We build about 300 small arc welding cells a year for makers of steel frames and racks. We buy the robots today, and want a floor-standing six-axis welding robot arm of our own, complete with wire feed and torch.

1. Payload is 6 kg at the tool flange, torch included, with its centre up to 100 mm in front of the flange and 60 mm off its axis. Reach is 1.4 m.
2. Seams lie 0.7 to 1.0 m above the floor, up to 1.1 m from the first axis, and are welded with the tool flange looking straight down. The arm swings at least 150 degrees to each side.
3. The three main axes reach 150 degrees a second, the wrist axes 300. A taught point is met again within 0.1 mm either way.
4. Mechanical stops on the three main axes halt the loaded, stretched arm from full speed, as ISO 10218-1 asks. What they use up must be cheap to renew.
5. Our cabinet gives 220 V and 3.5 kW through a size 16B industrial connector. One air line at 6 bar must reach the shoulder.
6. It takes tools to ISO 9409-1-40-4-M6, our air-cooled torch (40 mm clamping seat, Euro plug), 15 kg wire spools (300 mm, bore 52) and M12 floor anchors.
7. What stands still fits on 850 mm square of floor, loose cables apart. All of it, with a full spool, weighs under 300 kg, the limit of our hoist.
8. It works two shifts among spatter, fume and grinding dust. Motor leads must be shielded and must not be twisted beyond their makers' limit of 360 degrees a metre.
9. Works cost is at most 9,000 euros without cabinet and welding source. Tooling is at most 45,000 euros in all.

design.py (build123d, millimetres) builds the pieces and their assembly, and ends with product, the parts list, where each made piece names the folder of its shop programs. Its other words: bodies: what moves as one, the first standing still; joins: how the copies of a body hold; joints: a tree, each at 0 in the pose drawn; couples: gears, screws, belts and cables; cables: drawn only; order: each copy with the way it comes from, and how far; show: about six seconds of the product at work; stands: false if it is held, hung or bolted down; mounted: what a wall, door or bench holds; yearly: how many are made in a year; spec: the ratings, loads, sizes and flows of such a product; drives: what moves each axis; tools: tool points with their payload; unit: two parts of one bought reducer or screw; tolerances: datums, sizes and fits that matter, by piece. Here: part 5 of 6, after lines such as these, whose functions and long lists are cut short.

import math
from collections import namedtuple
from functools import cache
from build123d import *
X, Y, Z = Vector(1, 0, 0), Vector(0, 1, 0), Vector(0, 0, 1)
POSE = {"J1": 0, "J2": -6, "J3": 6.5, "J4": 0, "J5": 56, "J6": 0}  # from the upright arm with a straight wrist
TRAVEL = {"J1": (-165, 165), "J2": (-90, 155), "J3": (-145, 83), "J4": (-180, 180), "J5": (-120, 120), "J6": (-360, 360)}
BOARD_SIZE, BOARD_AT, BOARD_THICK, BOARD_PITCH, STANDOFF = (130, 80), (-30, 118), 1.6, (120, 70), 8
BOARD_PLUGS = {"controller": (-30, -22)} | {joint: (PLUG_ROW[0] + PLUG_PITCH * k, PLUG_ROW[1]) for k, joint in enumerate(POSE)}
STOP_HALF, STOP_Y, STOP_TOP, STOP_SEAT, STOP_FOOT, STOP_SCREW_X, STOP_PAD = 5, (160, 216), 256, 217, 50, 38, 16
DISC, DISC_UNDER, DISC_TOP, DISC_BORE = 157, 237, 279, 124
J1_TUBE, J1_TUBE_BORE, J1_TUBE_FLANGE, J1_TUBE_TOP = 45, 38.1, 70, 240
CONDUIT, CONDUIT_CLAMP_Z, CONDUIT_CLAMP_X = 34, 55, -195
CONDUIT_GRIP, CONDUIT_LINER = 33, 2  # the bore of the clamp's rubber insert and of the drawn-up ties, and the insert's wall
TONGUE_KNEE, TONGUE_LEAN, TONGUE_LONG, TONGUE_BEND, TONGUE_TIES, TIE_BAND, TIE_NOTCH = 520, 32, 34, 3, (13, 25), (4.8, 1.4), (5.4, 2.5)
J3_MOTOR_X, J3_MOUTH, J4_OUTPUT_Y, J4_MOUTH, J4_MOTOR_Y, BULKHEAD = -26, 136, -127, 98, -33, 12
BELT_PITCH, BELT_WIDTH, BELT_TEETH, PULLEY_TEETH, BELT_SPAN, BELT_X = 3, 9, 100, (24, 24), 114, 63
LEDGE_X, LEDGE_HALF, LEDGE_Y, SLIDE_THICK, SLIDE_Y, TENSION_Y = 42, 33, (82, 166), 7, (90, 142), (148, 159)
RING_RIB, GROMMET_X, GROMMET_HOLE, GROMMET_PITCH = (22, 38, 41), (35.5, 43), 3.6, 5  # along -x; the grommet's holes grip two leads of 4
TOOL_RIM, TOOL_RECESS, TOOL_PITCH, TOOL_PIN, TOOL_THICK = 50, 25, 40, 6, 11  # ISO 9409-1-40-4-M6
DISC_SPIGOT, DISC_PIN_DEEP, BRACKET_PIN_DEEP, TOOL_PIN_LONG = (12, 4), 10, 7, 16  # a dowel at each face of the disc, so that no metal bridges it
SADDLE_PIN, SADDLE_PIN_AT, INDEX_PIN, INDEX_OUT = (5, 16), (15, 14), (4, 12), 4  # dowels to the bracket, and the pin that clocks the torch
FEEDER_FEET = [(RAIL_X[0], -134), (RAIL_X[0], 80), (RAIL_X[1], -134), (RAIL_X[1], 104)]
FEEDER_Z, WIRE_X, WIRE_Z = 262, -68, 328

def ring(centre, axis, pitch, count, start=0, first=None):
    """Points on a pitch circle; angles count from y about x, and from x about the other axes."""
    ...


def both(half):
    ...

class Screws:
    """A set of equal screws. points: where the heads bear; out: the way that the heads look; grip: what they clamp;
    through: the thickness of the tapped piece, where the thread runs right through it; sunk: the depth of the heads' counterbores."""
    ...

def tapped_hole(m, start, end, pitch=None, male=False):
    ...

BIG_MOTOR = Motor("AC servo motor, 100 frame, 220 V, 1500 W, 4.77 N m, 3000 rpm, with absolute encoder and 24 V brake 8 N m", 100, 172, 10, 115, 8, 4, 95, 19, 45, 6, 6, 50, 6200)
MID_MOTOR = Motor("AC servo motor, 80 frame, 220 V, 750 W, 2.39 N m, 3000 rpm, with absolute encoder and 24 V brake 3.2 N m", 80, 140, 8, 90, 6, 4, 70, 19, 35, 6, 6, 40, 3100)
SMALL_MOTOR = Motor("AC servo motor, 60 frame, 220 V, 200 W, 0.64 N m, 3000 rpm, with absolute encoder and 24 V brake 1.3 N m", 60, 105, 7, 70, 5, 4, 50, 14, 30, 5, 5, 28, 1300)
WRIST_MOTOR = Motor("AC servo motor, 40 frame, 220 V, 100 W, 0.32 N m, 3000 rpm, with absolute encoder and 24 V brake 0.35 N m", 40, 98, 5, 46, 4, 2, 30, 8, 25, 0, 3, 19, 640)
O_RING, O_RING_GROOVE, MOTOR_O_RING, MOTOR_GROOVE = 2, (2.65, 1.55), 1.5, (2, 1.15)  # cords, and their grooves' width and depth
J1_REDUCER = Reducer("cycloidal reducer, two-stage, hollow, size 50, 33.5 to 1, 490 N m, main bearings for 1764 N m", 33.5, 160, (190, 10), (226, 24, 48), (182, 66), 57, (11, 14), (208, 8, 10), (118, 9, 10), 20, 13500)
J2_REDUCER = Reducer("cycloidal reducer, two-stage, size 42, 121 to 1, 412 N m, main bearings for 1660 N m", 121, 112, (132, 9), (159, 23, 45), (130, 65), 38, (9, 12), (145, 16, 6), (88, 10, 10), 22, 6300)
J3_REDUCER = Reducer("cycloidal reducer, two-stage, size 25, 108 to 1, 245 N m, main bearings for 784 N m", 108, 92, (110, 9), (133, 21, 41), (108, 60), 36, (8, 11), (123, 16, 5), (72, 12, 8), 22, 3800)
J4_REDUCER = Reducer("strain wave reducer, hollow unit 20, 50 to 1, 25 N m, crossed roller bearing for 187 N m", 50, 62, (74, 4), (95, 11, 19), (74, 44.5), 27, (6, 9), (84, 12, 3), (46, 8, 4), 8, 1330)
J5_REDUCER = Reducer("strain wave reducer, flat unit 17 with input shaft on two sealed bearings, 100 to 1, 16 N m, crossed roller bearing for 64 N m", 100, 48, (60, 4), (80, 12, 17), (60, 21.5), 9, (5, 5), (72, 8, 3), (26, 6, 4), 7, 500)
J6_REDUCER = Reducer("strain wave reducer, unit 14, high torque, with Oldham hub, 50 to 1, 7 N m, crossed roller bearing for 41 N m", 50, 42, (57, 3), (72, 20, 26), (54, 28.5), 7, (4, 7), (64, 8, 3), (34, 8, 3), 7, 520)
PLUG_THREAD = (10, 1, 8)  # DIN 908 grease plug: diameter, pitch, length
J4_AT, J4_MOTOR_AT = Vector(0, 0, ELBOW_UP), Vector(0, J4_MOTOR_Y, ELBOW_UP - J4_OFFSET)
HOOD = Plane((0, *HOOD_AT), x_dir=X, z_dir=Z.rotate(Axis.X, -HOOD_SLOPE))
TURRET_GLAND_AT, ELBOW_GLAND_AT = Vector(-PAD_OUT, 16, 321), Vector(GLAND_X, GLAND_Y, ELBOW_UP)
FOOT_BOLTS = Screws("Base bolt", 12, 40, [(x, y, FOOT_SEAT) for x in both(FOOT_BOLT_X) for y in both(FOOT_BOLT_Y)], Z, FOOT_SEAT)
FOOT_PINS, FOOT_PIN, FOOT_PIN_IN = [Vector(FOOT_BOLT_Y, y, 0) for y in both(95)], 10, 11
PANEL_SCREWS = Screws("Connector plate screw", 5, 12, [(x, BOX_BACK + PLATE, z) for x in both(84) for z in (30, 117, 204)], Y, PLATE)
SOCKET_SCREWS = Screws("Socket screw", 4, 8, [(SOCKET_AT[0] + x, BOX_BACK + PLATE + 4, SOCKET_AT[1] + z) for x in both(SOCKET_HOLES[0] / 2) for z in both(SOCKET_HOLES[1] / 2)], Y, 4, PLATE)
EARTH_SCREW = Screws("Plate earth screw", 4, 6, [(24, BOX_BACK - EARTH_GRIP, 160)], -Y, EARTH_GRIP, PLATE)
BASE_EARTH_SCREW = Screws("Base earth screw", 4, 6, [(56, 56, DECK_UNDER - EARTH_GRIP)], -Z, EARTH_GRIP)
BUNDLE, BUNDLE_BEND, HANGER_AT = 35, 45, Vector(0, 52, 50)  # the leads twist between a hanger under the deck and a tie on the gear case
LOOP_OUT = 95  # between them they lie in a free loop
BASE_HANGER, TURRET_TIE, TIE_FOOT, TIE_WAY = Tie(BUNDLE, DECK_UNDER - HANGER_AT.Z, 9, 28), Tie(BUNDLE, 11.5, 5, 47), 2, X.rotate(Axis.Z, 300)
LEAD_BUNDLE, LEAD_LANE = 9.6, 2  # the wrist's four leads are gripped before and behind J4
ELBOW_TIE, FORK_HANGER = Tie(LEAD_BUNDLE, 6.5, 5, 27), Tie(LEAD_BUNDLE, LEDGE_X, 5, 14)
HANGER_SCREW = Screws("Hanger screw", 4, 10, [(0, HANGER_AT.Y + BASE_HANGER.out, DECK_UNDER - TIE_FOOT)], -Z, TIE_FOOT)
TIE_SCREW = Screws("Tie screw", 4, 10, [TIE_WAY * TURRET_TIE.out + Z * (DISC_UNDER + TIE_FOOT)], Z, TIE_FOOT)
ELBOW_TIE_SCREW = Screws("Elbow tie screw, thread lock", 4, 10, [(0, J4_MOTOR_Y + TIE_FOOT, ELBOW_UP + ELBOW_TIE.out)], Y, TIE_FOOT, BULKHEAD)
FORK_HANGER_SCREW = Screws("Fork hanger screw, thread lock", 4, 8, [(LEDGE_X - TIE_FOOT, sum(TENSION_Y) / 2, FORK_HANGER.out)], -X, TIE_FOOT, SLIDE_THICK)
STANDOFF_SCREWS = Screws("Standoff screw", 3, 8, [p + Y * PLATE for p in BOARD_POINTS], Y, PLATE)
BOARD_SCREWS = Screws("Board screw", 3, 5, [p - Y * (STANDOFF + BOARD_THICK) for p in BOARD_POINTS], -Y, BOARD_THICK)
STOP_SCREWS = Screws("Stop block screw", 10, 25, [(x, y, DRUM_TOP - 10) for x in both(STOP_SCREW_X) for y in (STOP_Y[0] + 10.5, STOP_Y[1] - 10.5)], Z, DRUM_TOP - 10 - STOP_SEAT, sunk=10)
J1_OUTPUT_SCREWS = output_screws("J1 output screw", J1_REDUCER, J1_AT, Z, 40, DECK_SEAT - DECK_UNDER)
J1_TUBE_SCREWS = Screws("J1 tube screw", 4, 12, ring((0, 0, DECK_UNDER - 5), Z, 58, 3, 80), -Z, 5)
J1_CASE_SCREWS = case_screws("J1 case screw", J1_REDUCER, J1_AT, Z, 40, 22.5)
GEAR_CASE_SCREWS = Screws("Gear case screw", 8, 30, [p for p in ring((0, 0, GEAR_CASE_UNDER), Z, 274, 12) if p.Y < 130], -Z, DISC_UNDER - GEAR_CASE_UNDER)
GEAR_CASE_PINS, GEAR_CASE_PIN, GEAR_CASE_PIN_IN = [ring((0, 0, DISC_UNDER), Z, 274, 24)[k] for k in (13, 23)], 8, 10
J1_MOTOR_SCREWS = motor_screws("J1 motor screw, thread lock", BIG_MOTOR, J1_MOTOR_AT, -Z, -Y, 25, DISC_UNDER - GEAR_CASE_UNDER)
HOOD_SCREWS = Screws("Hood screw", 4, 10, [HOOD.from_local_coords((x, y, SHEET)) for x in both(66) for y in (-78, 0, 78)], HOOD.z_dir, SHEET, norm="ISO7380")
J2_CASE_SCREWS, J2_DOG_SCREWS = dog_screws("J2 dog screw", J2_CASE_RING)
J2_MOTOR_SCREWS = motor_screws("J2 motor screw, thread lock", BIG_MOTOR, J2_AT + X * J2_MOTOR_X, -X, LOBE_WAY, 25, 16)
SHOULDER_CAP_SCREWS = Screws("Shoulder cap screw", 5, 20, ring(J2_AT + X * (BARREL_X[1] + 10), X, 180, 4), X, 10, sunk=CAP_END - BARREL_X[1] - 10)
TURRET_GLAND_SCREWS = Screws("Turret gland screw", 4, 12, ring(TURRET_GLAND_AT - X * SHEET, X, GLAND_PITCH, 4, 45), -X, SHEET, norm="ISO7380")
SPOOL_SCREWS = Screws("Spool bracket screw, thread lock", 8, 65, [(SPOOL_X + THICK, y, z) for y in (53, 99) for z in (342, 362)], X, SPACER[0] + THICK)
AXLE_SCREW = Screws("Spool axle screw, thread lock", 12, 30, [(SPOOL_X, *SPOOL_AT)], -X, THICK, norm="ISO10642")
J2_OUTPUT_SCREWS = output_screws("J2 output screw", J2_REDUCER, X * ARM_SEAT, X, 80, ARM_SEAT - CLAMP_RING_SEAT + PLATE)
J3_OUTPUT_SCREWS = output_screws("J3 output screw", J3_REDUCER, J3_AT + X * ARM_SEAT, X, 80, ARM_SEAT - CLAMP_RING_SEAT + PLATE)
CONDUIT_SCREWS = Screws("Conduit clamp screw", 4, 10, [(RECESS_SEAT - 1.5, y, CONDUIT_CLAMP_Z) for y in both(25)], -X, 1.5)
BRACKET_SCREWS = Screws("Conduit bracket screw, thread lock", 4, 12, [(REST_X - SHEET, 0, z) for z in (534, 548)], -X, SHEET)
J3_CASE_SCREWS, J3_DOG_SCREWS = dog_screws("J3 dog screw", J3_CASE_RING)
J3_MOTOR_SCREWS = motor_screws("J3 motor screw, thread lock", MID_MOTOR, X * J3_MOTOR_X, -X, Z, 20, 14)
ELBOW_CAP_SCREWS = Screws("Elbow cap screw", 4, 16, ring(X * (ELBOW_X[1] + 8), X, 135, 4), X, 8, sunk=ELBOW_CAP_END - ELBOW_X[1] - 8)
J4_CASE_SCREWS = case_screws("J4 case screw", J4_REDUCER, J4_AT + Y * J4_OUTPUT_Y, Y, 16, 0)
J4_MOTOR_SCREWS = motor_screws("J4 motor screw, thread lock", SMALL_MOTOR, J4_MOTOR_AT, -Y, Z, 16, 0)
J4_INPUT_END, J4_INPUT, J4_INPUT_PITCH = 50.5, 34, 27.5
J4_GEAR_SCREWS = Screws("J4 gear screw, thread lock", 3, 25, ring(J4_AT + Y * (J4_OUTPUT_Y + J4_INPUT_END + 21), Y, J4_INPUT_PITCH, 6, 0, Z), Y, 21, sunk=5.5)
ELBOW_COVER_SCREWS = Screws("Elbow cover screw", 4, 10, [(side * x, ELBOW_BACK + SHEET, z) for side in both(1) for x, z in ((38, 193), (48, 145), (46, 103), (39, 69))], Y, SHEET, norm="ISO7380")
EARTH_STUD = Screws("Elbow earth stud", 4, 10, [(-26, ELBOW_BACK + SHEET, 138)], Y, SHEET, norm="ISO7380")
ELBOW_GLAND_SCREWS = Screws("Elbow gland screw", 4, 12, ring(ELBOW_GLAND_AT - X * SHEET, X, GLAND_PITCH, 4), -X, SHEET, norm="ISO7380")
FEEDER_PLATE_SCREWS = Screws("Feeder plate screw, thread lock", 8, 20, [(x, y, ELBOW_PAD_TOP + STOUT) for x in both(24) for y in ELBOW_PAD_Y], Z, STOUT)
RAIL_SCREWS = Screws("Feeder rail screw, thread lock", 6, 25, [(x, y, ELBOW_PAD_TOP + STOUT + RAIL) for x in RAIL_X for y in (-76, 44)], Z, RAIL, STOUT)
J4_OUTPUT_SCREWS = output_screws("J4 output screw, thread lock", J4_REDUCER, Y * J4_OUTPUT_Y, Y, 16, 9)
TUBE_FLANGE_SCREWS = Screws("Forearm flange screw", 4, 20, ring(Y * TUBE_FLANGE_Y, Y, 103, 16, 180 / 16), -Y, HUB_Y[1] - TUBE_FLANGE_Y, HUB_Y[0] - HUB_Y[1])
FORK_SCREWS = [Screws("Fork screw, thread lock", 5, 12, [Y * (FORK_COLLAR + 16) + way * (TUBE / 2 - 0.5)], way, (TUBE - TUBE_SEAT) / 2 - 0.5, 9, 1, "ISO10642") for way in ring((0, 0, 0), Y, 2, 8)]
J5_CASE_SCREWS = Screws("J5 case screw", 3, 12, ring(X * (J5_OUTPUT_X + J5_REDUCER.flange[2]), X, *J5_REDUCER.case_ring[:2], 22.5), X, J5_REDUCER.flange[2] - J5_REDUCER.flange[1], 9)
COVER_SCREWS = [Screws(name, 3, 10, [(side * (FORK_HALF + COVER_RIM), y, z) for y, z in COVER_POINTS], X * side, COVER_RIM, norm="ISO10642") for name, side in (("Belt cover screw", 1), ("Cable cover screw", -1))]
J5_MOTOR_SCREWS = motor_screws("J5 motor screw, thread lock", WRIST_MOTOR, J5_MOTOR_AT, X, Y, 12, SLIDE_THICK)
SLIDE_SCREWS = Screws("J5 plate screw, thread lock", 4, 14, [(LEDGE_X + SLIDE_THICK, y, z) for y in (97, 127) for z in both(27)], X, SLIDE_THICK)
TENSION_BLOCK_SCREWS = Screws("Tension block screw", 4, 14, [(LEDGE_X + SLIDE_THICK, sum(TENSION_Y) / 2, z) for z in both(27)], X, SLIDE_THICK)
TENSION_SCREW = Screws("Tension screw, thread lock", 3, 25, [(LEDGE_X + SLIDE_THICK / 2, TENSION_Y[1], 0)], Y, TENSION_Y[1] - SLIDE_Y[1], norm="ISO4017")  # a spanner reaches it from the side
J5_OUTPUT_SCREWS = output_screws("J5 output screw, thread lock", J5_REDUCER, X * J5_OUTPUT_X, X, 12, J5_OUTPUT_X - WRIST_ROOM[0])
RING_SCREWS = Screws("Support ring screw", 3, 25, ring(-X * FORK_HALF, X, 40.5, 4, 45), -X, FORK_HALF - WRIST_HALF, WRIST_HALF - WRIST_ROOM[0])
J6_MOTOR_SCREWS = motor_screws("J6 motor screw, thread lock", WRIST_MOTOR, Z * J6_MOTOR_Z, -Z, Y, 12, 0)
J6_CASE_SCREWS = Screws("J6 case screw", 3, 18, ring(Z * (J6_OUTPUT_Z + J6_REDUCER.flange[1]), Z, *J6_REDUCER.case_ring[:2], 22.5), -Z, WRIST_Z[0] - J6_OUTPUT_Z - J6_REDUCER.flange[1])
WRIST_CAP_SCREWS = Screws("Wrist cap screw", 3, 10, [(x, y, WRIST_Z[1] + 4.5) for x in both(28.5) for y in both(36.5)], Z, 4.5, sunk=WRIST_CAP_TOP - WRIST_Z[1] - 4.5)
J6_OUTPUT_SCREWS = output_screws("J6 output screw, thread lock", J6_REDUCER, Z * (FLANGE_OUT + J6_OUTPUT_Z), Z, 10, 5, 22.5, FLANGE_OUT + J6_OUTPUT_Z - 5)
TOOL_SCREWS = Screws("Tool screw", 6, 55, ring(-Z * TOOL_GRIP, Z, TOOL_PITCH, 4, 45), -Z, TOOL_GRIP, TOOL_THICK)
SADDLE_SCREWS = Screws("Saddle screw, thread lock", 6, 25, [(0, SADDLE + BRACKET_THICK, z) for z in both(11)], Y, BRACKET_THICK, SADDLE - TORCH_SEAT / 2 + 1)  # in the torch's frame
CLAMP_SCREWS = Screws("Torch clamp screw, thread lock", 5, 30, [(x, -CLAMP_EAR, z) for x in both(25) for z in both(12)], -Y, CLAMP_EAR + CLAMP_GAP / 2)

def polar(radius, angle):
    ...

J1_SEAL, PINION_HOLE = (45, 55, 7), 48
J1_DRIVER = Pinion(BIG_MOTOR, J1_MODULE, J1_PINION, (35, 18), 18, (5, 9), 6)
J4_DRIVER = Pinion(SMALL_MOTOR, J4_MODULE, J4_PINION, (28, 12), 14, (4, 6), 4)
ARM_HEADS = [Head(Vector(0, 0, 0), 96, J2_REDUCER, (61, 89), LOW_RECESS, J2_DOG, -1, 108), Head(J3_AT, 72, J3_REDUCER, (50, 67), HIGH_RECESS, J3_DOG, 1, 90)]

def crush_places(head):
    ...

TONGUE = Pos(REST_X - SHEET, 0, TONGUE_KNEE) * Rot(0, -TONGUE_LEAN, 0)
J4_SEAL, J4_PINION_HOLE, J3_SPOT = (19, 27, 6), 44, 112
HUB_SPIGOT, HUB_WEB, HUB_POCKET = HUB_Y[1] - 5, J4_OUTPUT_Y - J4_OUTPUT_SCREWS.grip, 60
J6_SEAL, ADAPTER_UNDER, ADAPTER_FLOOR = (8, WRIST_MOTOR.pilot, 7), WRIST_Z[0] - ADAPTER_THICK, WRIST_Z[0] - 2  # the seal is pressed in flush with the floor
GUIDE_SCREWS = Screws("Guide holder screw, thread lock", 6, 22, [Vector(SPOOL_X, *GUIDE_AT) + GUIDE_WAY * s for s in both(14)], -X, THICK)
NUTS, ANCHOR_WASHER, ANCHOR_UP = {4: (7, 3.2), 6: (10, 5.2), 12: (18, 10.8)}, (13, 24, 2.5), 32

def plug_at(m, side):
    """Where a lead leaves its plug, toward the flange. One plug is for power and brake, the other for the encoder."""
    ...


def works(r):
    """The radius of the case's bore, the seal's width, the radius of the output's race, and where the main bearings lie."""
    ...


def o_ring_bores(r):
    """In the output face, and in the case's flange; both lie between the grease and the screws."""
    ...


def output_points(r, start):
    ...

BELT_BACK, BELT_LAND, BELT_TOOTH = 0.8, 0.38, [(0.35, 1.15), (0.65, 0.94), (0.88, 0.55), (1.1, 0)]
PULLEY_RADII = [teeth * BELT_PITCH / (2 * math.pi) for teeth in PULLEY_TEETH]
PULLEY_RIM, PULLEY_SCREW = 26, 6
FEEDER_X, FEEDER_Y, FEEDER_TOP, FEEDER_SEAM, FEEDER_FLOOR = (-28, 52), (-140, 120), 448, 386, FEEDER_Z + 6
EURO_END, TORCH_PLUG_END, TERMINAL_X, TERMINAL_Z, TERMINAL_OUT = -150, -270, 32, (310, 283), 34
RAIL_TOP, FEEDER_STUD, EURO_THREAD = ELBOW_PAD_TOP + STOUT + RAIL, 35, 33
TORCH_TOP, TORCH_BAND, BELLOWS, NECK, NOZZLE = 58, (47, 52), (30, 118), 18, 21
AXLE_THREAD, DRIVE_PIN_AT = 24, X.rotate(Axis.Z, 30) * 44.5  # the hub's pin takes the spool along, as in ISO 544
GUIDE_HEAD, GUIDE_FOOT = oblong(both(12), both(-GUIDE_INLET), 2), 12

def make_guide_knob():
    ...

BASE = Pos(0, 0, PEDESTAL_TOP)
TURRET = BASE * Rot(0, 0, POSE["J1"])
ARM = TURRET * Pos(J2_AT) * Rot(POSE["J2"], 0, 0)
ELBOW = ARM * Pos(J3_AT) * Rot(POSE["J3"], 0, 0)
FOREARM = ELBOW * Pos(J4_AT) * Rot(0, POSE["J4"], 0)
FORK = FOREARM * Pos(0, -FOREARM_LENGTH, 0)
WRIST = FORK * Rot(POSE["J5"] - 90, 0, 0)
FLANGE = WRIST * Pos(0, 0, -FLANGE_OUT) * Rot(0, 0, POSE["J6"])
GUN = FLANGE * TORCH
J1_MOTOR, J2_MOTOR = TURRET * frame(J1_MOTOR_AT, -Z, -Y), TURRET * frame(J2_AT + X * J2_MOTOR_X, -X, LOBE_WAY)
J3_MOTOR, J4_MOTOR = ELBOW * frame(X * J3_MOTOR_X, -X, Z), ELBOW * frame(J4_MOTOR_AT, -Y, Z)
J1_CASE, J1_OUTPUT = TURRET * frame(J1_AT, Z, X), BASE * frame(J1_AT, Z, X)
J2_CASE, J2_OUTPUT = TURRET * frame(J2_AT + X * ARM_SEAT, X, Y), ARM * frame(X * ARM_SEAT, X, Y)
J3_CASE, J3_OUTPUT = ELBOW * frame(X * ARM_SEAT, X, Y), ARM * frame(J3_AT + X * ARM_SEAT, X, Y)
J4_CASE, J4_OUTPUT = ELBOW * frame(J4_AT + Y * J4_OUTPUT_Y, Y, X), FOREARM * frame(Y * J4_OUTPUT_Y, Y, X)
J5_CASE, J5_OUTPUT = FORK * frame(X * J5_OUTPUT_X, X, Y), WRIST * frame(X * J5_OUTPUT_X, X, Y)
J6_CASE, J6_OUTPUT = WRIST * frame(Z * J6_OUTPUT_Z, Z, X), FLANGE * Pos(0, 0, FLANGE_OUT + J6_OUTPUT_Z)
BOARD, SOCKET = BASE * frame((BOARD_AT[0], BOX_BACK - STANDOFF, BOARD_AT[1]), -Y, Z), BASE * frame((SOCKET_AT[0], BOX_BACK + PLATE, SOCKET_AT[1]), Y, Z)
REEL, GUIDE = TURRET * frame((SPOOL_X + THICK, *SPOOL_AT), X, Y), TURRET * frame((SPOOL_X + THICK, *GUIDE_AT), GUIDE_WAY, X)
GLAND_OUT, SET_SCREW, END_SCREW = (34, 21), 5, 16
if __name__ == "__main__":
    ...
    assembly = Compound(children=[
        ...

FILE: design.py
        GUIDE * make_guide_knob(),  # Guide knob-1
    ])


# ---------------------------------------------------------------- The product

GREEN, GREY, BLACK = "#8fd873 paint", "#b9b5b3 paint", "#1c1c1e paint"


def spot(place, point=(0, 0, 0)):
    return [round(v, 3) for v in (place * Pos(*point)).position]


def way(place, direction):
    return [round(v, 5) for v in (place * Pos(*direction)).position - place.position]


def names(*items):
    """Copies: a name alone is its first copy, (name, count) all of them, and a set of screws its screws."""
    found = []
    for item in items:
        if isinstance(item, Screws):
            found += item.names()
        elif isinstance(item, tuple):
            found += [f"{item[0]}-{k + 1}" for k in range(item[1])]
        elif isinstance(item, list):
            found += names(*item)
        else:
            found.append(item if item[0] == "@" or item.rpartition("-")[2].isdigit() else f"{item}-1")
    return found


# The foundry delivers lower arm, elbow housing and fork heat treated to T6. Caps and covers are closed on liquid gasket.
MADE = {
    "mild steel S235": {GREY: ["Floor plate", "Column half", "Gusset", "Top plate"], GREEN: ["Connector plate", "Hood cover", "Elbow cover", "Gland ring", "Stop block"], BLACK: ["Spool bracket", "Conduit bracket"]},
    "structural steel S355": {GREEN: ["J2 clamp ring", "J3 clamp ring"]},
    "aluminium 5052-H32": {BLACK: ["Feeder plate"]},
    "cast iron": {GREEN: ["Base"], "cast iron": ["J1 gear case"]},
    "ductile iron": {GREEN: ["Turret"]},
    "aluminium A356": {GREEN: ["Shoulder cap", "Lower arm", "Elbow housing", "Elbow cap", "Wrist fork", "Fork cover"]},
    "aluminium 6061-T6": {GREEN: ["Forearm hub", "Forearm tube", "Wrist body", "Wrist cap", "J6 adapter"], BLACK: ["Feeder rail", "Spool spacer"],
                          "aluminium": ["J5 motor plate", "Tension block", "Torch bracket", "Torch saddle", "Torch clamp"]},
    "phenolic laminate": {"#d9d4c3 plastic": ["Torch disc"]},
    "steel C45": {"steel": ["J1 cable tube", "J4 liner", "Support ring", "Tool flange"]},
    "alloy steel 42CrMo4": {"steel": ["J1 pinion", "J4 pinion", "J4 gear", "J2 stop dog", "J3 stop dog"]},
    "FR4": {"green": ["Encoder board"]},
    "TPU": {"black plastic": ["J2 dog buffer", "J3 dog buffer"]},
}


def unit(name, grams, parts):
    """A bought unit. parts: piece name to (share of the mass, material, finish) and, if it has any, its threads."""
    return {piece: {"bought": name, "material": material, "finish": finish, "grams": round(share * grams, 1), **({"threads": threads[0]} if threads else {})} for piece, (share, material, finish, *threads) in parts.items()}


def single(piece, name, grams, material, finish, *threads):
    return unit(name, grams, {piece: (1, material, finish, *threads)})


def motor_unit(label, m):
    return unit(m.name, m.grams, {
        f"{label} housing": (0.23, "aluminium", BLACK), f"{label} stator": (0.38, "electrical steel", "copper"),
        f"{label} rotor": (0.2, "steel", "steel", [tapped_hole(m.centre, Z * m.shaft_length, Z * (m.shaft_length - 2.5 * m.centre))]), f"{label} bearings": (0.03, "bearing steel", "ground steel"),
        f"{label} brake": (0.12, "steel", "zinc steel"), f"{label} encoder": (0.03, "PBT-GF30", "#a32020 plastic"), f"{label} plugs": (0.01, "PA6", "black plastic")})


def reducer_unit(joint, r, driver, start=0, threads=(), finish="grey steel"):
    cycloidal = works(r).cycloidal
    parts = {f"{joint} reducer case": (0.36 if cycloidal else 0.52, "alloy steel", finish), f"{joint} main bearing": (0.08, "bearing steel", "ground steel"), f"{joint} output seal": (0.004, "rubber NBR", "black rubber"),
             f"{joint} reducer output": (0.36 if cycloidal else 0.28, "alloy steel", "bright steel", [tapped_hole(r.output_ring[2], p, p + Z * r.thread_depth) for p in output_points(r, start)]),
             f"{joint} {driver}": (0.036 if cycloidal and r is not J1_REDUCER else 0.1, "case-hardened alloy steel", "bright steel", *threads)}
    if cycloidal:
        parts |= {f"{joint} cycloid discs": (0.12, "bearing steel", "ground steel"), f"{joint} crankshafts": (0.03, "alloy steel", "bright steel")}
    if r is J1_REDUCER:
        parts["J1 centre bearing"] = (0.006, "bearing steel", "ground steel")
    if r is J5_REDUCER:
        parts["J5 input bearing"] = (0.008, "bearing steel", "ground steel")
    if r is J6_REDUCER:
        parts |= {"J6 Oldham hub": (0.024, "alloy steel", "bright steel"), "J6 Oldham slider": (0.01, "alloy steel", "bright steel")}
    rings = {f"{joint} {face} O-ring": {"bought": f"ORING {bore}x{O_RING}"} for face, bore in zip(("output", "case"), o_ring_bores(r)) if face == "output" or r is not J5_REDUCER}
    return unit(r.name, r.grams, parts) | rings


def seal_unit(piece, size, grams):
    return single(piece, "rotary shaft seal {} x {} x {}, type A, nbr".format(*size), grams, "rubber", "black rubber")


def pulley_unit(piece, k, grams):
    thread = [tapped_hole(3, X * (PULLEY_RADII[k] - BELT_LAND), X * WRIST_MOTOR.shaft / 2)]
    return single(piece, f"timing pulley HTD 3M, {PULLEY_TEETH[k]} teeth, 9 mm belt, bore 8, without hub", grams, "aluminium 6061", "aluminium", thread) | {f"{piece} screw, thread lock": {"bought": f"ISO4026 M3x{PULLEY_SCREW}"}}


# Cap screws are of class 12.9. Thread lock also seals the motors' threads, which run through into the grease.
SCREW_SETS = [FOOT_BOLTS, PANEL_SCREWS, SOCKET_SCREWS, STANDOFF_SCREWS, BOARD_SCREWS, STOP_SCREWS, J1_OUTPUT_SCREWS, J1_TUBE_SCREWS, EARTH_SCREW, BASE_EARTH_SCREW, HANGER_SCREW]
TURRET_SCREWS = [J1_CASE_SCREWS, GEAR_CASE_SCREWS, J1_MOTOR_SCREWS, HOOD_SCREWS, J2_CASE_SCREWS, J2_DOG_SCREWS, J2_MOTOR_SCREWS, SHOULDER_CAP_SCREWS, TURRET_GLAND_SCREWS, SPOOL_SCREWS, AXLE_SCREW, GUIDE_SCREWS, TIE_SCREW]
ARM_SCREWS = [J2_OUTPUT_SCREWS, J3_OUTPUT_SCREWS, CONDUIT_SCREWS, BRACKET_SCREWS]
ELBOW_SCREWS = [J3_CASE_SCREWS, J3_DOG_SCREWS, J3_MOTOR_SCREWS, ELBOW_CAP_SCREWS, J4_CASE_SCREWS, J4_MOTOR_SCREWS, ELBOW_COVER_SCREWS, EARTH_STUD, ELBOW_GLAND_SCREWS, FEEDER_PLATE_SCREWS, RAIL_SCREWS, ELBOW_TIE_SCREW]
FOREARM_SCREWS = [J4_OUTPUT_SCREWS, TUBE_FLANGE_SCREWS, J5_CASE_SCREWS, *COVER_SCREWS, J5_MOTOR_SCREWS, SLIDE_SCREWS, TENSION_BLOCK_SCREWS, TENSION_SCREW, FORK_HANGER_SCREW]
WRIST_SCREWS = [J5_OUTPUT_SCREWS, RING_SCREWS, J6_MOTOR_SCREWS, J6_CASE_SCREWS, WRIST_CAP_SCREWS]
FLANGE_SCREWS = [J6_OUTPUT_SCREWS, TOOL_SCREWS, SADDLE_SCREWS, CLAMP_SCREWS]
SCREW_SETS += [*TURRET_SCREWS, *ARM_SCREWS, *ELBOW_SCREWS, *FOREARM_SCREWS, *WRIST_SCREWS, *FLANGE_SCREWS, J4_GEAR_SCREWS, FORK_SCREWS[0]]

PLUG_STUD = [tapped_hole(PLUG_THREAD[0], (0, 0, 0), -Z * PLUG_THREAD[2], PLUG_THREAD[1], True)]
EURO_AT = Vector(WIRE_X, EURO_END, WIRE_Z)
FEEDER = unit("robot MIG feeder, four rolls, gear motor 24 V 80 W, gas valve, Euro socket", 7200, {
    "Feeder case": (0.23, "steel", "#2a2a2d paint"), "Feeder lid": (0.07, "steel", "#2a2a2d paint"), "Feeder motor": (0.33, "steel", "zinc steel"), "Feeder drive": (0.23, "aluminium", "#202022 paint"), "Feeder rolls": (0.06, "hardened steel", "bright steel"),
    "Feeder arms": (0.01, "aluminium", "#e0452c paint"), "Feeder door": (0.01, "PC", "clear"), "Euro socket": (0.04, "brass", "brass", [tapped_hole(EURO_THREAD, EURO_AT, EURO_AT - Y * 9, 2, True)]), "Water outlet": (0.004, "brass", "#2c2a26 plastic"), "Water return": (0.004, "brass", "#d8321e plastic"),
    "Feeder foot": (0.003, "steel stud in PA6", "#d9dcae plastic", [tapped_hole(6, (0, 0, 0), -Z * FEEDER_STUD, male=True)])})
WELDING_TORCH = unit("robot MIG torch, air-cooled, 350 A, 22 degree neck, with collision sensor", 1500, {
    "Torch body": (0.449, "aluminium", "bright steel"), "Torch nut": (0.06, "brass", "brass"), "Torch band": (0.001, "PA6", "black plastic"), "Torch bellows": (0.1, "rubber", "#2e2a2b rubber"), "Torch neck": (0.28, "copper", "black plastic"),
    "Torch insulator": (0.05, "brass", "brass"), "Torch nozzle": (0.04, "copper", "nickel"), "Contact tip": (0.02, "copper", "copper")})
SPOOL_HOLDER = unit("spool holder for 300 mm spools, with friction brake and dust cover", 1900, {
    "Spool axle": (0.28, "steel", "zinc steel", [tapped_hole(AXLE_SCREW.m, (0, 0, 0), Z * AXLE_THREAD)]), "Spool hub": (0.12, "PA6-GF30", "black plastic"),
    "Spool hub nut": (0.02, "PA6-GF30", "black plastic"), "Spool cover": (0.38, "ABS", "#202022 plastic"), "Spool lid": (0.2, "ABS", "#202022 plastic")})
WIRE_GUIDE = unit("insulated liner holder with brake, for a MIG feeder", 420, {
    "Guide holder": (0.75, "aluminium", BLACK, [tapped_hole(6, Z * z, Z * z + X * GUIDE_FOOT) for z in both(14)]), "Guide sleeve": (0.17, "steel", "bright steel"), "Guide knob": (0.08, "brass", "brass")})

PIECES = {piece: {"folder": piece.lower().replace(" ", "_"), "material": material, "finish": finish} for material, finishes in MADE.items() for finish, pieces in finishes.items() for piece in pieces}
PIECES["J2 crush tube"] = {"folder": "j2_crush_tube", "material": "mild steel S235", "finish": "zinc steel"}
PIECES["J3 crush tube"] = {"folder": "j3_crush_tube", "material": "structural steel S355", "finish": "zinc steel"}
PIECES |= {s.name: {"bought": f"{s.norm} M{s.m}x{s.length}", "finish": "blackened steel"} for s in SCREW_SETS}
PIECES |= {"Anchor washer": {"bought": "ISO7089 M12"}, "Anchor nut": {"bought": "ISO4032 M12"}, "Base nut": {"bought": "ISO7040 M12", "finish": "blackened steel"},
           "Feeder nut": {"bought": "ISO7040 M6"}, "Earth nut": {"bought": "ISO4032 M4"}, "Base dowel": {"bought": f"ISO2338 {FOOT_PIN}x20"}, "Gear case dowel": {"bought": f"ISO2338 {GEAR_CASE_PIN}x20"}, "Tool dowel": {"bought": f"ISO2338 {TOOL_PIN}x{TOOL_PIN_LONG}"},
           "Saddle dowel": {"bought": "ISO2338 {}x{}".format(*SADDLE_PIN)}, "Index pin": {"bought": "ISO2338 {}x{}".format(*INDEX_PIN)}, "Tool washer": {"bought": "ISO7089 M6"},
           "J1 pinion screw, thread lock": {"bought": f"ISO4026 M{J1_DRIVER.screw[0]}x{SET_SCREW}"}, "J4 pinion screw, thread lock": {"bought": f"ISO4026 M{J4_DRIVER.screw[0]}x{SET_SCREW}"},
           "Input gear screw, thread lock": {"bought": f"ISO4762 M6x{END_SCREW}"}, "Wave generator screw, thread lock": {"bought": "ISO4762 M3x8"}}
PIECES |= {f"{label} O-ring": {"bought": f"ORING {m.pilot}x{MOTOR_O_RING}"} for label, m in (("Main motor", BIG_MOTOR), ("J3 motor", MID_MOTOR), ("J4 motor", SMALL_MOTOR))}
PIECES["J1 tube O-ring"] = {"bought": f"ORING {J1_TUBE - 2 * O_RING}x{O_RING}"}

for bought in (
        motor_unit("Main motor", BIG_MOTOR), motor_unit("J3 motor", MID_MOTOR), motor_unit("J4 motor", SMALL_MOTOR), motor_unit("Wrist motor", WRIST_MOTOR),
        reducer_unit("J1", J1_REDUCER, "centre gear"), reducer_unit("J2", J2_REDUCER, "input gear"), reducer_unit("J3", J3_REDUCER, "input gear"),
        reducer_unit("J4", J4_REDUCER, "wave generator", threads=[[tapped_hole(3, p, p - Z * 6) for p in ring(Z * J4_INPUT_END, Z, J4_INPUT_PITCH, 6)]]),
        reducer_unit("J5", J5_REDUCER, "wave generator"), reducer_unit("J6", J6_REDUCER, "wave generator", 22.5, finish=GREEN),
        seal_unit("J1 tube seal", J1_SEAL, 11), seal_unit("J4 liner seal", J4_SEAL, 3), seal_unit("J6 shaft seal", J6_SEAL, 4), pulley_unit("Motor pulley", 0, 12), pulley_unit("Reducer pulley", 1, 12),
        unit("thin section bearing 50 x 65 x 7, radial, 6.1 kN, sealed both sides (2RS), C3, greased for life", 52, {
            "J5 bearing outer ring": (0.45, "bearing steel", "ground steel"), "J5 bearing inner ring": (0.39, "bearing steel", "ground steel"), "J5 bearing balls": (0.14, "bearing steel", "brass"),
            "J5 bearing seals": (0.02, "rubber NBR", "black rubber")}),
        single("Circlip", "shaft circlip DIN 471 50 x 2, groove 47 x 2.15", 9.8, "spring steel", "blackened spring steel"),
        single("J5 belt", "timing belt HTD 3M, 3 mm pitch, 9 wide, endless, 300 long, 100 teeth", 5.9, "rubber", "black rubber"),
        single("Floor anchor", "concrete anchor stud M12, the part above the floor", 28, "steel", "zinc steel", [tapped_hole(12, Z * ANCHOR_UP, (0, 0, 0), male=True)]),
        single("Standoff", "brass spacer pillar M3 x 8, tapped at both ends", 1.4, "brass", "brass", [tapped_hole(3, Z * end, Z * STANDOFF / 2) for end in (0, STANDOFF)]),
        single("Grease plug", "screw plug DIN908 M10x1, steel, hexagon socket 5, with sealant", 7.3, "mild steel S235", "zinc steel", PLUG_STUD),
        single("Stop buffer", f"polyurethane buffer pad, {STOP_PAD} thick, self-adhesive", 10, "rubber", "black rubber"),
        single("Insulating bush", "insulating shoulder bush for M6, 9 x 14, collar 14 x 3, glass-filled", 1.2, "PPS-GF40", "#b08d4f plastic"),
        single("Grease union", "push-in union M10x1 for 6 mm hose, round, hexagon socket 4, with sealant", 14, "brass", "nickel", PLUG_STUD),
        single("Grease elbow", "push-in elbow M10x1 for 6 mm hose, swivelling, with sealant", 15, "brass", "nickel", PLUG_STUD),
        single("Grease outlet", "bulkhead push-in union M10x1 for 6 mm hose, with screw cap", 16, "brass", "nickel", PLUG_STUD),
        unit("heavy-duty connector, size 16B, 72 contacts 10 A 250 V and PE", 560, {"Base socket": (0.45, "aluminium", "#77797c paint"), "Base plug": (0.55, "aluminium", "#8b8d90 paint")}),
        single("Earth lug", "crimp ring terminal M4, bare, 1.5-2.5 mm2", 0.7, "copper, tinned", "tin"), single("Earth lock washer", "spring lock washer M4, DIN 127 B, 4.1 x 7.6 x 0.9", 0.18, "zinc steel", "zinc steel"),
        single("Cable tie", "cable tie for a bundle of 35, on a screw mount M4", 3, "PA6", "black plastic"), single("Cable hanger", "cable clamp for a bundle of 35, on a stand-off M4", 4, "PA6", "black plastic"),
        single("Elbow tie", "cable tie for a bundle of 10, on a screw mount M4", 1.2, "PA6", "black plastic"), single("Fork hanger", "cable clamp for a bundle of 10, on a stand-off M4", 1.8, "PA6", "black plastic"),
        single("Wrist grommet", "slit strain relief grommet for two cables of 4, hole 22, wall 3", 4, "rubber NBR", "black rubber"), single("Conduit tie", "cable tie 4.8 x 200, black", 1.1, "PA6", "black plastic"),
        single("Gas inlet", "bulkhead push-in union M10x1 for 6 mm hose", 16, "brass", "nickel", PLUG_STUD), single("Gas elbow", "push-in elbow M10x1 for 6 mm hose, swivelling, with sealant", 15, "brass", "nickel", PLUG_STUD),
        single("Turret gland", "swivel flange fitting for corrugated conduit 34, long", 26, "PA6", "black plastic"), single("Elbow gland", "swivel flange fitting for corrugated conduit 34, short", 18, "PA6", "black plastic"),
        unit("saddle clamp for corrugated conduit 34, with slit rubber insert", 24, {"Conduit clamp": (0.65, "steel", "zinc steel"), "Conduit insert": (0.35, "rubber EPDM", "black rubber")}),
        unit("gas elbow M10x1 with needle valve, for 6 mm hose", 70, {"Gas fitting": (0.65, "brass in PBT", "black plastic", PLUG_STUD), "Gas valve": (0.35, "brass", "brass")}),
        single("Torch plug", "Euro plug of the torch's cable, with union nut", 260, "brass in PA6", "#6d6e72 plastic", [tapped_hole(EURO_THREAD, EURO_AT, EURO_AT - Y * 10, 2)]),
        unit("welding wire ER70S-6, 1.2 mm, 15 kg on a spool of 300", 15700, {"Spool": (0.045, "PS", "black plastic"), "Welding wire": (0.955, "steel", "copper")}),
        FEEDER, WELDING_TORCH, SPOOL_HOLDER, WIRE_GUIDE):
    PIECES |= bought
PIECES["J5 belt"]["flexible"] = True
for painted in (J2_OUTPUT_SCREWS, J3_OUTPUT_SCREWS, TUBE_FLANGE_SCREWS, FORK_SCREWS[0], *COVER_SCREWS, J6_CASE_SCREWS, HOOD_SCREWS, ELBOW_COVER_SCREWS, TURRET_GLAND_SCREWS, ELBOW_GLAND_SCREWS, PANEL_SCREWS, WRIST_CAP_SCREWS):
    PIECES[painted.name]["finish"] = GREEN
for bright in FLANGE_SCREWS:
    PIECES[bright.name]["finish"] = "zinc steel"


def stator_side(label, k=1):
    return [f"{label} {part}-{k}" for part in ("housing", "stator", "bearings", "brake", "encoder", "plugs")]


def motor_parts(label, k=1):
    return [*stator_side(label, k), f"{label} rotor-{k}"]


def case_side(joint):
    return [piece for part in ("reducer case", "main bearing", "output seal", "case O-ring") if (piece := f"{joint} {part}") in PIECES]


def output_side(joint):
    return [piece for part in ("reducer output", "cycloid discs", "crankshafts", "centre bearing", "input bearing", "output O-ring") if (piece := f"{joint} {part}") in PIECES]


FEEDER_PARTS = [piece if piece != "Feeder foot" else (piece, len(FEEDER_FEET)) for piece in FEEDER]
BODIES = {
    "base": names("Floor plate", "Base"),
    "turret": names("Turret", "J1 gear case", "J1 tube seal", ("Gear case dowel", 2), "Hood cover", "Shoulder cap", "Gas fitting", "Gas valve", "Gas elbow", "Cable tie", "Main motor O-ring-1", "Main motor O-ring-2", "Gland ring-1", "Turret gland", "Grease plug-1", "Grease plug-2", case_side("J1"), case_side("J2"),
                    "J1 centre bearing-2", "Grease union-2", "Grease elbow", "J2 stop dog", stator_side("Main motor"), stator_side("Main motor", 2), "Spool spacer", "Spool bracket", "Spool axle", "Spool cover", "Spool lid", *WIRE_GUIDE, TURRET_SCREWS),
    "lower arm": names("Lower arm", ("J2 crush tube", 2), ("J2 dog buffer", 2), ("J3 crush tube", 2), ("J3 dog buffer", 2), "Conduit clamp", "Conduit insert", "Conduit bracket", ("Conduit tie", 2), "J2 clamp ring", "J3 clamp ring", "Grease plug-3", "Grease plug-4", output_side("J2"), output_side("J3"), ARM_SCREWS),
    "elbow": names("Elbow housing", "Elbow cap", "Elbow cover", "Earth lug-3", "Earth lock washer-3", "Earth nut", "J3 motor O-ring", "J4 motor O-ring", "Gland ring-2", "Elbow gland", "J4 liner seal", case_side("J3"), case_side("J4"), stator_side("J3 motor"), stator_side("J4 motor"),
                   "Grease plug-5", "Grease plug-6", "Grease plug-7", "J3 stop dog", "Elbow tie", "Feeder plate", ("Feeder rail", 2), ("Feeder nut", 4), FEEDER_PARTS, "Torch plug", ELBOW_SCREWS),
    "forearm": names("Forearm hub", "J4 liner", "Forearm tube", "Wrist fork", ("Fork cover", 2), ("Fork screw, thread lock", len(FORK_SCREWS)), "J5 motor plate", "Tension block", "Fork hanger", "J5 belt", "J5 bearing outer ring", "J5 bearing balls",
                     "J5 bearing seals", "J5 input bearing-2", output_side("J4"), case_side("J5"), stator_side("Wrist motor"), FOREARM_SCREWS),
    "wrist": names("Wrist body", "Wrist cap", "Support ring", "Wrist grommet", "Circlip", "J5 bearing inner ring", "J6 adapter", "J6 shaft seal", output_side("J5"), case_side("J6"), stator_side("Wrist motor", 2), WRIST_SCREWS),
    "flange": names("Tool flange", ("Tool dowel", 2), "Torch disc", "Torch bracket", ("Insulating bush", 4), ("Tool washer", 4), "Torch saddle", ("Saddle dowel", 2), "Index pin", "Torch clamp",
                    output_side("J6"), *WELDING_TORCH, FLANGE_SCREWS),
    "J1 input": names("J1 centre gear"),
    "J1 rotor": names("Main motor rotor-1", "J1 pinion", "J1 pinion screw, thread lock"),
    "J2 rotor": names("Main motor rotor-2", "J2 input gear", "Input gear screw, thread lock-1"),
    "J3 rotor": names("J3 motor rotor", "J3 input gear", "Input gear screw, thread lock-2"),
    "J4 input": names("J4 wave generator", "J4 gear", J4_GEAR_SCREWS),
    "J4 rotor": names("J4 motor rotor", "J4 pinion", "J4 pinion screw, thread lock"),
    "J5 input": names("J5 wave generator", "Reducer pulley", "Reducer pulley screw, thread lock"),
    "J5 rotor": names("Wrist motor rotor-1", "Motor pulley", "Motor pulley screw, thread lock"),
    "J6 rotor": names("Wrist motor rotor-2", "J6 wave generator", "J6 Oldham slider", "J6 Oldham hub", "Wave generator screw, thread lock"),
    "spool": names("Spool hub", "Spool hub nut", "Spool", "Welding wire"),
}


def hinge(name, on, moves, place, axis, **more):
    travel = {"range": [end - POSE[name] for end in TRAVEL[name]]} if name in TRAVEL else {}
    return {"name": name, "type": "hinge", "on": on, "moves": moves, "at": spot(place), "axis": way(place, axis), **travel, **more}


def put(items, place, direction, travel, **more):
    return {"put": names(items), "from": way(place, direction), "travel": travel, **more}


def drive(screws, place):
    return put(screws, place, screws.out, screws.length + screws.sunk + 2)


def group(name, *steps):
    """Built on the bench; its first step only lays something down."""
    return {"group": name, "steps": [{"put": names(steps[0])}, *steps[1:]]}


def reducer(joint, place, *more, then=()):
    """The unit as delivered, with its O-rings laid in their grooves."""
    parts = [*case_side(joint), *output_side(joint), *more]
    rings = [put(ring, place, out, travel) for ring, out, travel in ((f"{joint} output O-ring", -Z, 10), (f"{joint} case O-ring", Z, 70)) if ring in parts]
    return group(f"{joint} reducer", [p for p in parts if "O-ring" not in p], *rings, *then)


def motor_drive(joint, label, k, place, gear, screw, out):
    """The motor with its O-ring and its gear: they go in, and come out, as one."""
    return group(f"{joint} drive", motor_parts(label, k), put(f"{label} O-ring-{k}", place, Z, 50), put(gear, place, Z, 50), put(screw, place, out, 18))


# The harness is threaded through tube, ties, conduit and liner before the caps and covers go on; cables have no steps of their own
ORDER = [
    group("pedestal", "Floor plate", put("Column half-1", BASE, Z, 30), put("Column half-2", BASE, Z, 430), put(("Gusset", 4), BASE, Z, 430), put("Top plate", BASE, Z, 30)),
    {"put": names(("Floor anchor", 4))}, put("@pedestal", BASE, Z, 50), put(("Anchor washer", 4), BASE, Z, 30), put(("Anchor nut", 4), BASE, Z, 30),
    reducer("J1", J1_CASE, "J1 centre gear", "J1 centre bearing-2"), group("cable tube", "J1 cable tube", put("J1 tube O-ring", BASE, Z, 140)),
    group("base", "Base", put("Stop block", BASE, Z, 20), drive(STOP_SCREWS, BASE), put("Stop buffer-1", BASE, X, 10), put("Stop buffer-2", BASE, -X, 10)),
    group("waist", "J1 gear case", put("J1 tube seal", TURRET, Z, 20), put("Grease union-2", TURRET, Z, 12), put(("Gear case dowel", 2), TURRET, Z, 20),
          put("Cable tie", TURRET, Z, 20), drive(TIE_SCREW, TURRET), put("Turret", TURRET, Z, 30), drive(GEAR_CASE_SCREWS, TURRET),
          put("@J1 reducer", TURRET, -Z, 60), drive(J1_CASE_SCREWS, TURRET), put("@base", BASE, -Z, 135), drive(J1_OUTPUT_SCREWS, BASE), put("Grease union-1", BASE, -Z, 12), put("@cable tube", BASE, -Z, 250),
          drive(J1_TUBE_SCREWS, BASE), put("Cable hanger", BASE, -Z, 20), drive(HANGER_SCREW, BASE),
          put("Earth lug-2", BASE, -Z, 10), put("Earth lock washer-2", BASE, -Z, 10), drive(BASE_EARTH_SCREW, BASE), put(("Base dowel", 2), BASE, -Z, 20)),
    put("@waist", BASE, Z, 30), drive(FOOT_BOLTS, BASE), put(("Base nut", 4), BASE, -Z, 25),
    *[{"put": names(elbow), "path": [way(TURRET, X * 45), way(TURRET, Z * 220)]} for elbow in ("Grease elbow", "Gas elbow")], put("Grease plug-1", TURRET, -X, 12),
    motor_drive("J1", "Main motor", 1, J1_MOTOR, "J1 pinion", "J1 pinion screw, thread lock", X), put("@J1 drive", TURRET, Z, 330), drive(J1_MOTOR_SCREWS, TURRET),
    reducer("J2", J2_CASE), put("@J2 reducer", TURRET, -X, 100), drive(J2_CASE_SCREWS, TURRET), put("J2 stop dog", TURRET, -X, 30), drive(J2_DOG_SCREWS, TURRET), put("Grease plug-2", TURRET, X, 12),
    motor_drive("J2", "Main motor", 2, J2_MOTOR, "J2 input gear", "Input gear screw, thread lock-1", Z), put("@J2 drive", TURRET, X, 170), drive(J2_MOTOR_SCREWS, TURRET),
    put("Turret gland", TURRET, -X, 10), put("Gland ring-1", TURRET, -X, 40), drive(TURRET_GLAND_SCREWS, TURRET), put(["Gas fitting", "Gas valve"], TURRET, -X, 12),
    *[group(f"{head.dog.joint} stop {k}", f"{head.dog.joint} crush tube-{k}", put(f"{head.dog.joint} dog buffer-{k}", ARM * place, Z, 10)) for head in ARM_HEADS for k, place in enumerate(crush_places(head), 1)],
    group("lower arm", "Lower arm", *[put(f"@{head.dog.joint} stop {k}", ARM, X, 40) for head in ARM_HEADS for k in (1, 2)],
          {"put": names("Conduit bracket"), "path": [way(ARM, -X * 25), way(ARM, Z * 20), way(ARM, -X * 40)]}, drive(BRACKET_SCREWS, ARM)),
    put("@lower arm", ARM, -X, 100), put("J2 clamp ring", ARM, -X, 40), drive(J2_OUTPUT_SCREWS, ARM), put("Grease plug-3", ARM, -X, 12),
    reducer("J3", J3_CASE), motor_drive("J3", "J3 motor", 1, J3_MOTOR, "J3 input gear", "Input gear screw, thread lock-2", Z),
    group("elbow", "Elbow housing", put("@J3 reducer", ELBOW, -X, 90), drive(J3_CASE_SCREWS, ELBOW), put("J3 stop dog", ELBOW, -X, 30), drive(J3_DOG_SCREWS, ELBOW), put("Grease plug-5", ELBOW, X, 12),
          put("@J3 drive", ELBOW, X, 170), drive(J3_MOTOR_SCREWS, ELBOW), put("J4 liner seal", ELBOW, -Y, 100), put("Elbow gland", ELBOW, -X, 10), put("Gland ring-2", ELBOW, -X, 30), drive(ELBOW_GLAND_SCREWS, ELBOW)),
    put("@elbow", ELBOW, X, 45), put("J3 clamp ring", ARM, -X, 40), drive(J3_OUTPUT_SCREWS, ARM), put("Grease plug-4", ARM, -X, 12),
    reducer("J4", J4_CASE, "J4 wave generator", then=[put("J4 gear", ELBOW, Y, 10), drive(J4_GEAR_SCREWS, ELBOW)]), put("@J4 reducer", ELBOW, -Y, 90), drive(J4_CASE_SCREWS, ELBOW),
    put("Elbow tie", ELBOW, Y, 135), drive(ELBOW_TIE_SCREW, ELBOW),
    motor_drive("J4", "J4 motor", 1, J4_MOTOR, "J4 pinion", "J4 pinion screw, thread lock", X), put("@J4 drive", ELBOW, Y, 170), drive(J4_MOTOR_SCREWS, ELBOW), put(["Grease plug-6", "Grease plug-7"], ELBOW, Y, 12),
    group("hub", "Forearm hub", put("J4 liner", FOREARM, -Y, 120)), put("@hub", FOREARM, -Y, 110), drive(J4_OUTPUT_SCREWS, FOREARM), put("Forearm tube", FOREARM, -Y, 20), drive(TUBE_FLANGE_SCREWS, FOREARM),
    group("J5 drive", "J5 motor plate", put(motor_parts("Wrist motor"), FORK, -X, 30), drive(J5_MOTOR_SCREWS, FORK), put("Motor pulley", FORK, X, 15), put("Motor pulley screw, thread lock", FORK, Y, 10),
          put("Tension block", FORK, Y, 10), drive(TENSION_SCREW, FORK), put("Fork hanger", FORK, -X, 10), drive(FORK_HANGER_SCREW, FORK)),
    group("J6 adapter", "J6 adapter", put("J6 shaft seal", WRIST, -Z, 12)), reducer("J5", J5_CASE, "J5 wave generator", "J5 input bearing-2"), reducer("J6", J6_CASE, "J6 wave generator", "J6 Oldham slider", "J6 Oldham hub"),
    group("tool flange", "Tool flange", put("Tool dowel-1", FLANGE, -Z, 15)),
    group("wrist", "Wrist fork", put("Wrist body", FORK, -Y, 140), put("@J5 reducer", FORK, X, 30), drive(J5_CASE_SCREWS, FORK), drive(J5_OUTPUT_SCREWS, WRIST),
          put("Support ring", FORK, -X, 30), drive(RING_SCREWS, WRIST), put(["J5 bearing outer ring", "J5 bearing balls", "J5 bearing seals", "J5 bearing inner ring"], FORK, -X, 20), put("Circlip", FORK, -X, 10),
          put("@J6 adapter", WRIST, -Z, 25), put("@J6 reducer", WRIST, -Z, 20), drive(J6_CASE_SCREWS, WRIST), put(motor_parts("Wrist motor", 2), WRIST, Z, 145),
          drive(J6_MOTOR_SCREWS, WRIST), put("Wave generator screw, thread lock", WRIST, -Z, 30), put("@tool flange", WRIST, -Z, 10), drive(J6_OUTPUT_SCREWS, FLANGE),
          put("Reducer pulley", FORK, X, 15), put("Reducer pulley screw, thread lock", FORK, Y, 14), put("@J5 drive", FORK, X, 115), put("J5 belt", FORK, X, 15),
          drive(TENSION_BLOCK_SCREWS, FORK), drive(SLIDE_SCREWS, FORK)),
    put("@wrist", FORK, -Y, 40), *[put(f"Fork screw, thread lock-{k + 1}", FORK, screws.out, 15) for k, screws in enumerate(FORK_SCREWS)],
    put("Wrist grommet", WRIST, -X, 25), put("Wrist cap", WRIST, Z, 10), drive(WRIST_CAP_SCREWS, WRIST), put("Fork cover-1", FORK, X, 25), drive(COVER_SCREWS[0], FORK), put("Fork cover-2", FORK, -X, 25), drive(COVER_SCREWS[1], FORK),
    group("elbow cover", "Elbow cover", drive(EARTH_STUD, ELBOW),
          put("Earth lug-3", ELBOW, -Y, 10), put("Earth lock washer-3", ELBOW, -Y, 10), put("Earth nut", ELBOW, -Y, 10)), put("@elbow cover", ELBOW, Y, 50), drive(ELBOW_COVER_SCREWS, ELBOW),
    put("Elbow cap", ELBOW, X, 40), drive(ELBOW_CAP_SCREWS, ELBOW), put(["Conduit clamp", "Conduit insert"], ARM, -X, 40), drive(CONDUIT_SCREWS, ARM), {"put": names(("Conduit tie", 2)), "in_place": "tied"},
    put("Shoulder cap", TURRET, X, 80), drive(SHOULDER_CAP_SCREWS, TURRET), put("Hood cover", TURRET, HOOD.z_dir, 20), drive(HOOD_SCREWS, TURRET),

    group("connector plate", "Connector plate", put("Base socket", BASE, Y, 25), drive(SOCKET_SCREWS, BASE), put(["Gas inlet", "Grease outlet"], BASE, Y, 12), put(("Standoff", 4), BASE, -Y, 10), drive(STANDOFF_SCREWS, BASE),
          put("Earth lug", BASE, -Y, 10), put("Earth lock washer", BASE, -Y, 10), drive(EARTH_SCREW, BASE), put("Encoder board", BASE, -Y, 10), drive(BOARD_SCREWS, BASE)), put("@connector plate", BASE, Y, 50), drive(PANEL_SCREWS, BASE), put("Base plug", BASE, Y, 25),
    put("Feeder plate", ELBOW, Z, 20), drive(FEEDER_PLATE_SCREWS, ELBOW), put(("Feeder rail", 2), ELBOW, Z, 20), drive(RAIL_SCREWS, ELBOW), put(FEEDER_PARTS, ELBOW, Z, 45), put(("Feeder nut", 2), ELBOW, -Z, 40), put(["Feeder nut-3", "Feeder nut-4"], ELBOW, -Z, 10.5),
    put("Torch plug", ELBOW, -Y, 20),
    put("Spool spacer", TURRET, X, 20), put("Spool bracket", TURRET, X, 20), drive(SPOOL_SCREWS, TURRET), put([*WIRE_GUIDE], TURRET, X, 40), drive(GUIDE_SCREWS, TURRET), put(["Spool axle", "Spool hub", "Spool cover"], TURRET, X, 40), drive(AXLE_SCREW, TURRET),
    put(["Spool", "Welding wire"], TURRET, X, 120), put("Spool hub nut", TURRET, X, 12), put("Spool lid", TURRET, X, 30),
    group("torch bracket", "Torch bracket", put("Tool dowel-2", FLANGE, Z, 15)), group("torch saddle", "Torch saddle", put(("Saddle dowel", 2), GUN, Y, 15), put("Index pin", GUN, -Y, 15)),
    put("Torch disc", FLANGE, -Z, 15), put("@torch bracket", FLANGE, -Z, 15), put(("Insulating bush", 4), FLANGE, -Z, 20), put(("Tool washer", 4), FLANGE, -Z, 10), drive(TOOL_SCREWS, FLANGE),
    put("@torch saddle", GUN, -Y, 20), drive(SADDLE_SCREWS, GUN),
    put([*WELDING_TORCH], GUN, -Y, 40), put("Torch clamp", GUN, -Y, 30), drive(CLAMP_SCREWS, GUN),
]


def along(body, place, *points):
    """Points of a cable on one body; each is (x, y, z), or (point, direction) where the way is given."""
    return [(body, Vector(spot(place, p[0] if len(p) == 2 else p)), Vector(way(place, p[1])) if len(p) == 2 else None) for p in points]


def headed(points):
    """Each point with its way; where none is given, it lies between the ways to its neighbours."""
    found = []
    for k, (body, here, direction) in enumerate(points):
        if direction is None:
            direction = (here - points[max(k - 1, 0)][1]).normalized() if k == len(points) - 1 else (points[k + 1][1] - here).normalized()
            direction += (here - points[k - 1][1]).normalized() if k else direction
        found.append((body, here, direction.normalized()))
    return found


def cable(d, finish, *stretches):
    points = headed([p for stretch in stretches for p in stretch])
    return {"d": d, "finish": finish, "through": [[body, [round(v, 2) for v in here], [round(v, 4) for v in direction]] for body, here, direction in points]}


def beside(points, side, lane):
    """A lead in a bundle: its lane counts along `side` at the first point and square to that, and is carried round the bends."""
    found, before = [], None
    for body, here, direction in headed(points):
        if before is not None:
            side -= (before + direction) * (side.dot(direction) / (1 + before.dot(direction)))
        found.append((body, here + side * lane[0] + direction.cross(side) * lane[1], direction))
        before = direction
    return found


def to_motor(body, place, m, side):
    return along(body, place, (plug_at(m, side) + Z * 0.1 * m.length, -Z), (plug_at(m, side), -Z))


def from_socket(up, side=0):
    return along("base", SOCKET, ((up, side, -18), -Z))


def from_board(plug):
    return along("base", BOARD, ((*BOARD_PLUGS[plug], BOARD_THICK + 8), Z))


def riser(lane):
    """Through the hanger, round the free loop, up the J1 tube and through the tie on the gear case: 545 between the two, which J1 twists by 300 degrees a metre."""
    (_, y, z), r, out = HANGER_AT, BUNDLE_BEND, LOOP_OUT
    loop = along("base", BASE, ((-r, y + r, z), -Y), (HANGER_AT, X), ((out - r, y, z), X), ((out, y - r, z), -Y), ((out, -r, z), -Y), ((out / 2, -r - out / 2, z), -X), ((0, -r, z), Y), ((0, 0, z + r), Z))
    return beside(loop + along("turret", TURRET, (Z * (DISC_UNDER + TURRET_TIE.high + TURRET_TIE.wide / 2), Z)), -X, lane)


def to_lug(body, place):
    return along(body, place, ((16, 0, 2), -X), ((7, 0, 2), -X))


# From the turret's gland through the lower arm to the elbow's
CONDUIT_WAY = (along("turret", TURRET, (TURRET_GLAND_AT, -X), (TURRET_GLAND_AT - X * GLAND_OUT[0], -X), (-212, -12, 292), (-250, -85, 266), (-240, -152, 318))
               + along("lower arm", ARM, (-212, 0, -50), (-199, 0, 15), ((CONDUIT_CLAMP_X, 0, CONDUIT_CLAMP_Z), Z), (-181, 0, 112), (-158, 0, 172), ((-148, 0, 240), Z), ((-140, 0, 400), Z))
               + along("lower arm", ARM * TONGUE, ((-CONDUIT_GRIP / 2, 0, -TONGUE_LONG), Z), ((-CONDUIT_GRIP / 2, 0, -TONGUE_TIES[0]), Z)) + along("lower arm", ARM, (-194, 0, 538), (-250, 0, 578), (-286, 0, 645))
               + along("elbow", ELBOW, (-258, -2, 104), (-192, -6, 139), (ELBOW_GLAND_AT - X * GLAND_OUT[1], X), (ELBOW_GLAND_AT, X)))
RISER_LANES, CONDUIT_LANES = [polar(13.3, 30 * k - 30) for k in range(12)], [polar(9.5, 40 * k) for k in range(9)]


def to_elbow(k, lane=None):
    """The way of the k-th lead from the base into the elbow's box."""
    inside_turret, inside_elbow = along("turret", TURRET, (TURRET_GLAND_AT + X * 28, -X)), along("elbow", ELBOW, (ELBOW_GLAND_AT + X * 30, X))
    return riser(lane or RISER_LANES[4 + k]) + beside(inside_turret + CONDUIT_WAY + inside_elbow, Y, CONDUIT_LANES[k])


COIL, COIL_PITCH, COIL_STEPS, COIL_START = 30, 102, 18, HUB_WEB - 6  # three turns in the forearm's tube, widest in the middle
LOOP, LOOP_X = 26, -65  # under the cable cover
HANGER_WAY = along("forearm", FORK, ((0, sum(TENSION_Y) / 2, 0), -Y))


def to_fork(lane):
    """From the elbow's tie through the liner, and in a free coil to the fork's hanger: 620 between the two, which J4 twists by 290 degrees a metre."""
    turns = [(polar(COIL * math.sin(math.pi * k / COIL_STEPS), 60 * k), COIL_START - COIL_PITCH * k / 6) for k in range(1, COIL_STEPS)]
    middle = along("elbow", ELBOW, (J4_AT + Y * (J4_MOTOR_Y + ELBOW_TIE.high + ELBOW_TIE.wide / 2), -Y)) + along("forearm", FOREARM, (Y * (HUB_WEB - 2), -Y), *[(x, y, z) for (x, z), y in turns]) + HANGER_WAY
    return beside(middle, Vector(way(ELBOW, X)), [LEAD_LANE * k for k in lane])


def to_wrist(side):
    """From the fork's hanger under the cover, and in a free loop round J5 to the wrist's grommet: 370 between the two, which J5 twists by 325 degrees a metre."""
    middle = along("forearm", FORK, ((LEAD_LANE, sum(TENSION_Y) / 2, 0), -Y), ((LEAD_LANE, 139, -14.5), -Z), ((-12, 139, -28.5), -X), ((-48, 141, -15), -X), ((LOOP_X, 124, -15), -Y), ((LOOP_X, 66, 13), -Y),
                   *[((LOOP_X, *polar(LOOP, angle)), (0, *polar(1, angle - 90))) for angle in (-45, -135, -240)], ((-60, 6, 12), (1, 0, -3)))
    z = side * GROMMET_PITCH / 2
    inside_wrist = along("wrist", WRIST, *[((-x, 0, z), X) for x in GROMMET_X[::-1]], ((-23.3, 12.2, z), Y), ((-7 - 2 * side, 26.5, 11 + 3 * side), (8, -3, 7 + 3 * side)))
    return beside(middle, Vector(way(FORK, Z)), (side * LEAD_LANE, 0))[1:] + inside_wrist


# The torch's cable has 1.1 m between plug and torch, for the wrist's whole swing; its slack bows out to the arm's side
TORCH_WAY = (along("elbow", ELBOW, ((WIRE_X, TORCH_PLUG_END, WIRE_Z), -Y))
             + along("flange", GUN, ((-317, 109, 353), (-54, -83, -14)), ((-336, -20, 321), (27, -91, -33)), ((-290, -88, 284), (72, -53, -45)), ((-195, -112, 244), (96, 9, -25)),
                     ((-39, -29, 171), (58, 43, -69)), ((0, 0, TORCH_TOP), -Z)))
WELDING_WAY = (along("elbow", ELBOW, ((-12, FEEDER_Y[1], 335), Y), (-32, 200, 270), (-40, 226, 90)) + along("lower arm", BASE, (-48, 183, 940)) + along("turret", BASE, (-66, 202, 642), (-100, 202, 450))
               + along("base", BASE, (-126, 196, 280), (-130, 204, 120), (-125, 212, -44), (-110, 218, -205), (-20, 270, -330), ((110, 420, -405), Y)))
POWER, SIGNAL, EARTH_LOOK, CONDUIT_LOOK, HOSE = "#e8731a rubber", "#3f8f4a rubber", "#a4c639 plastic", "#161618 plastic", "#d8d6c2 plastic"
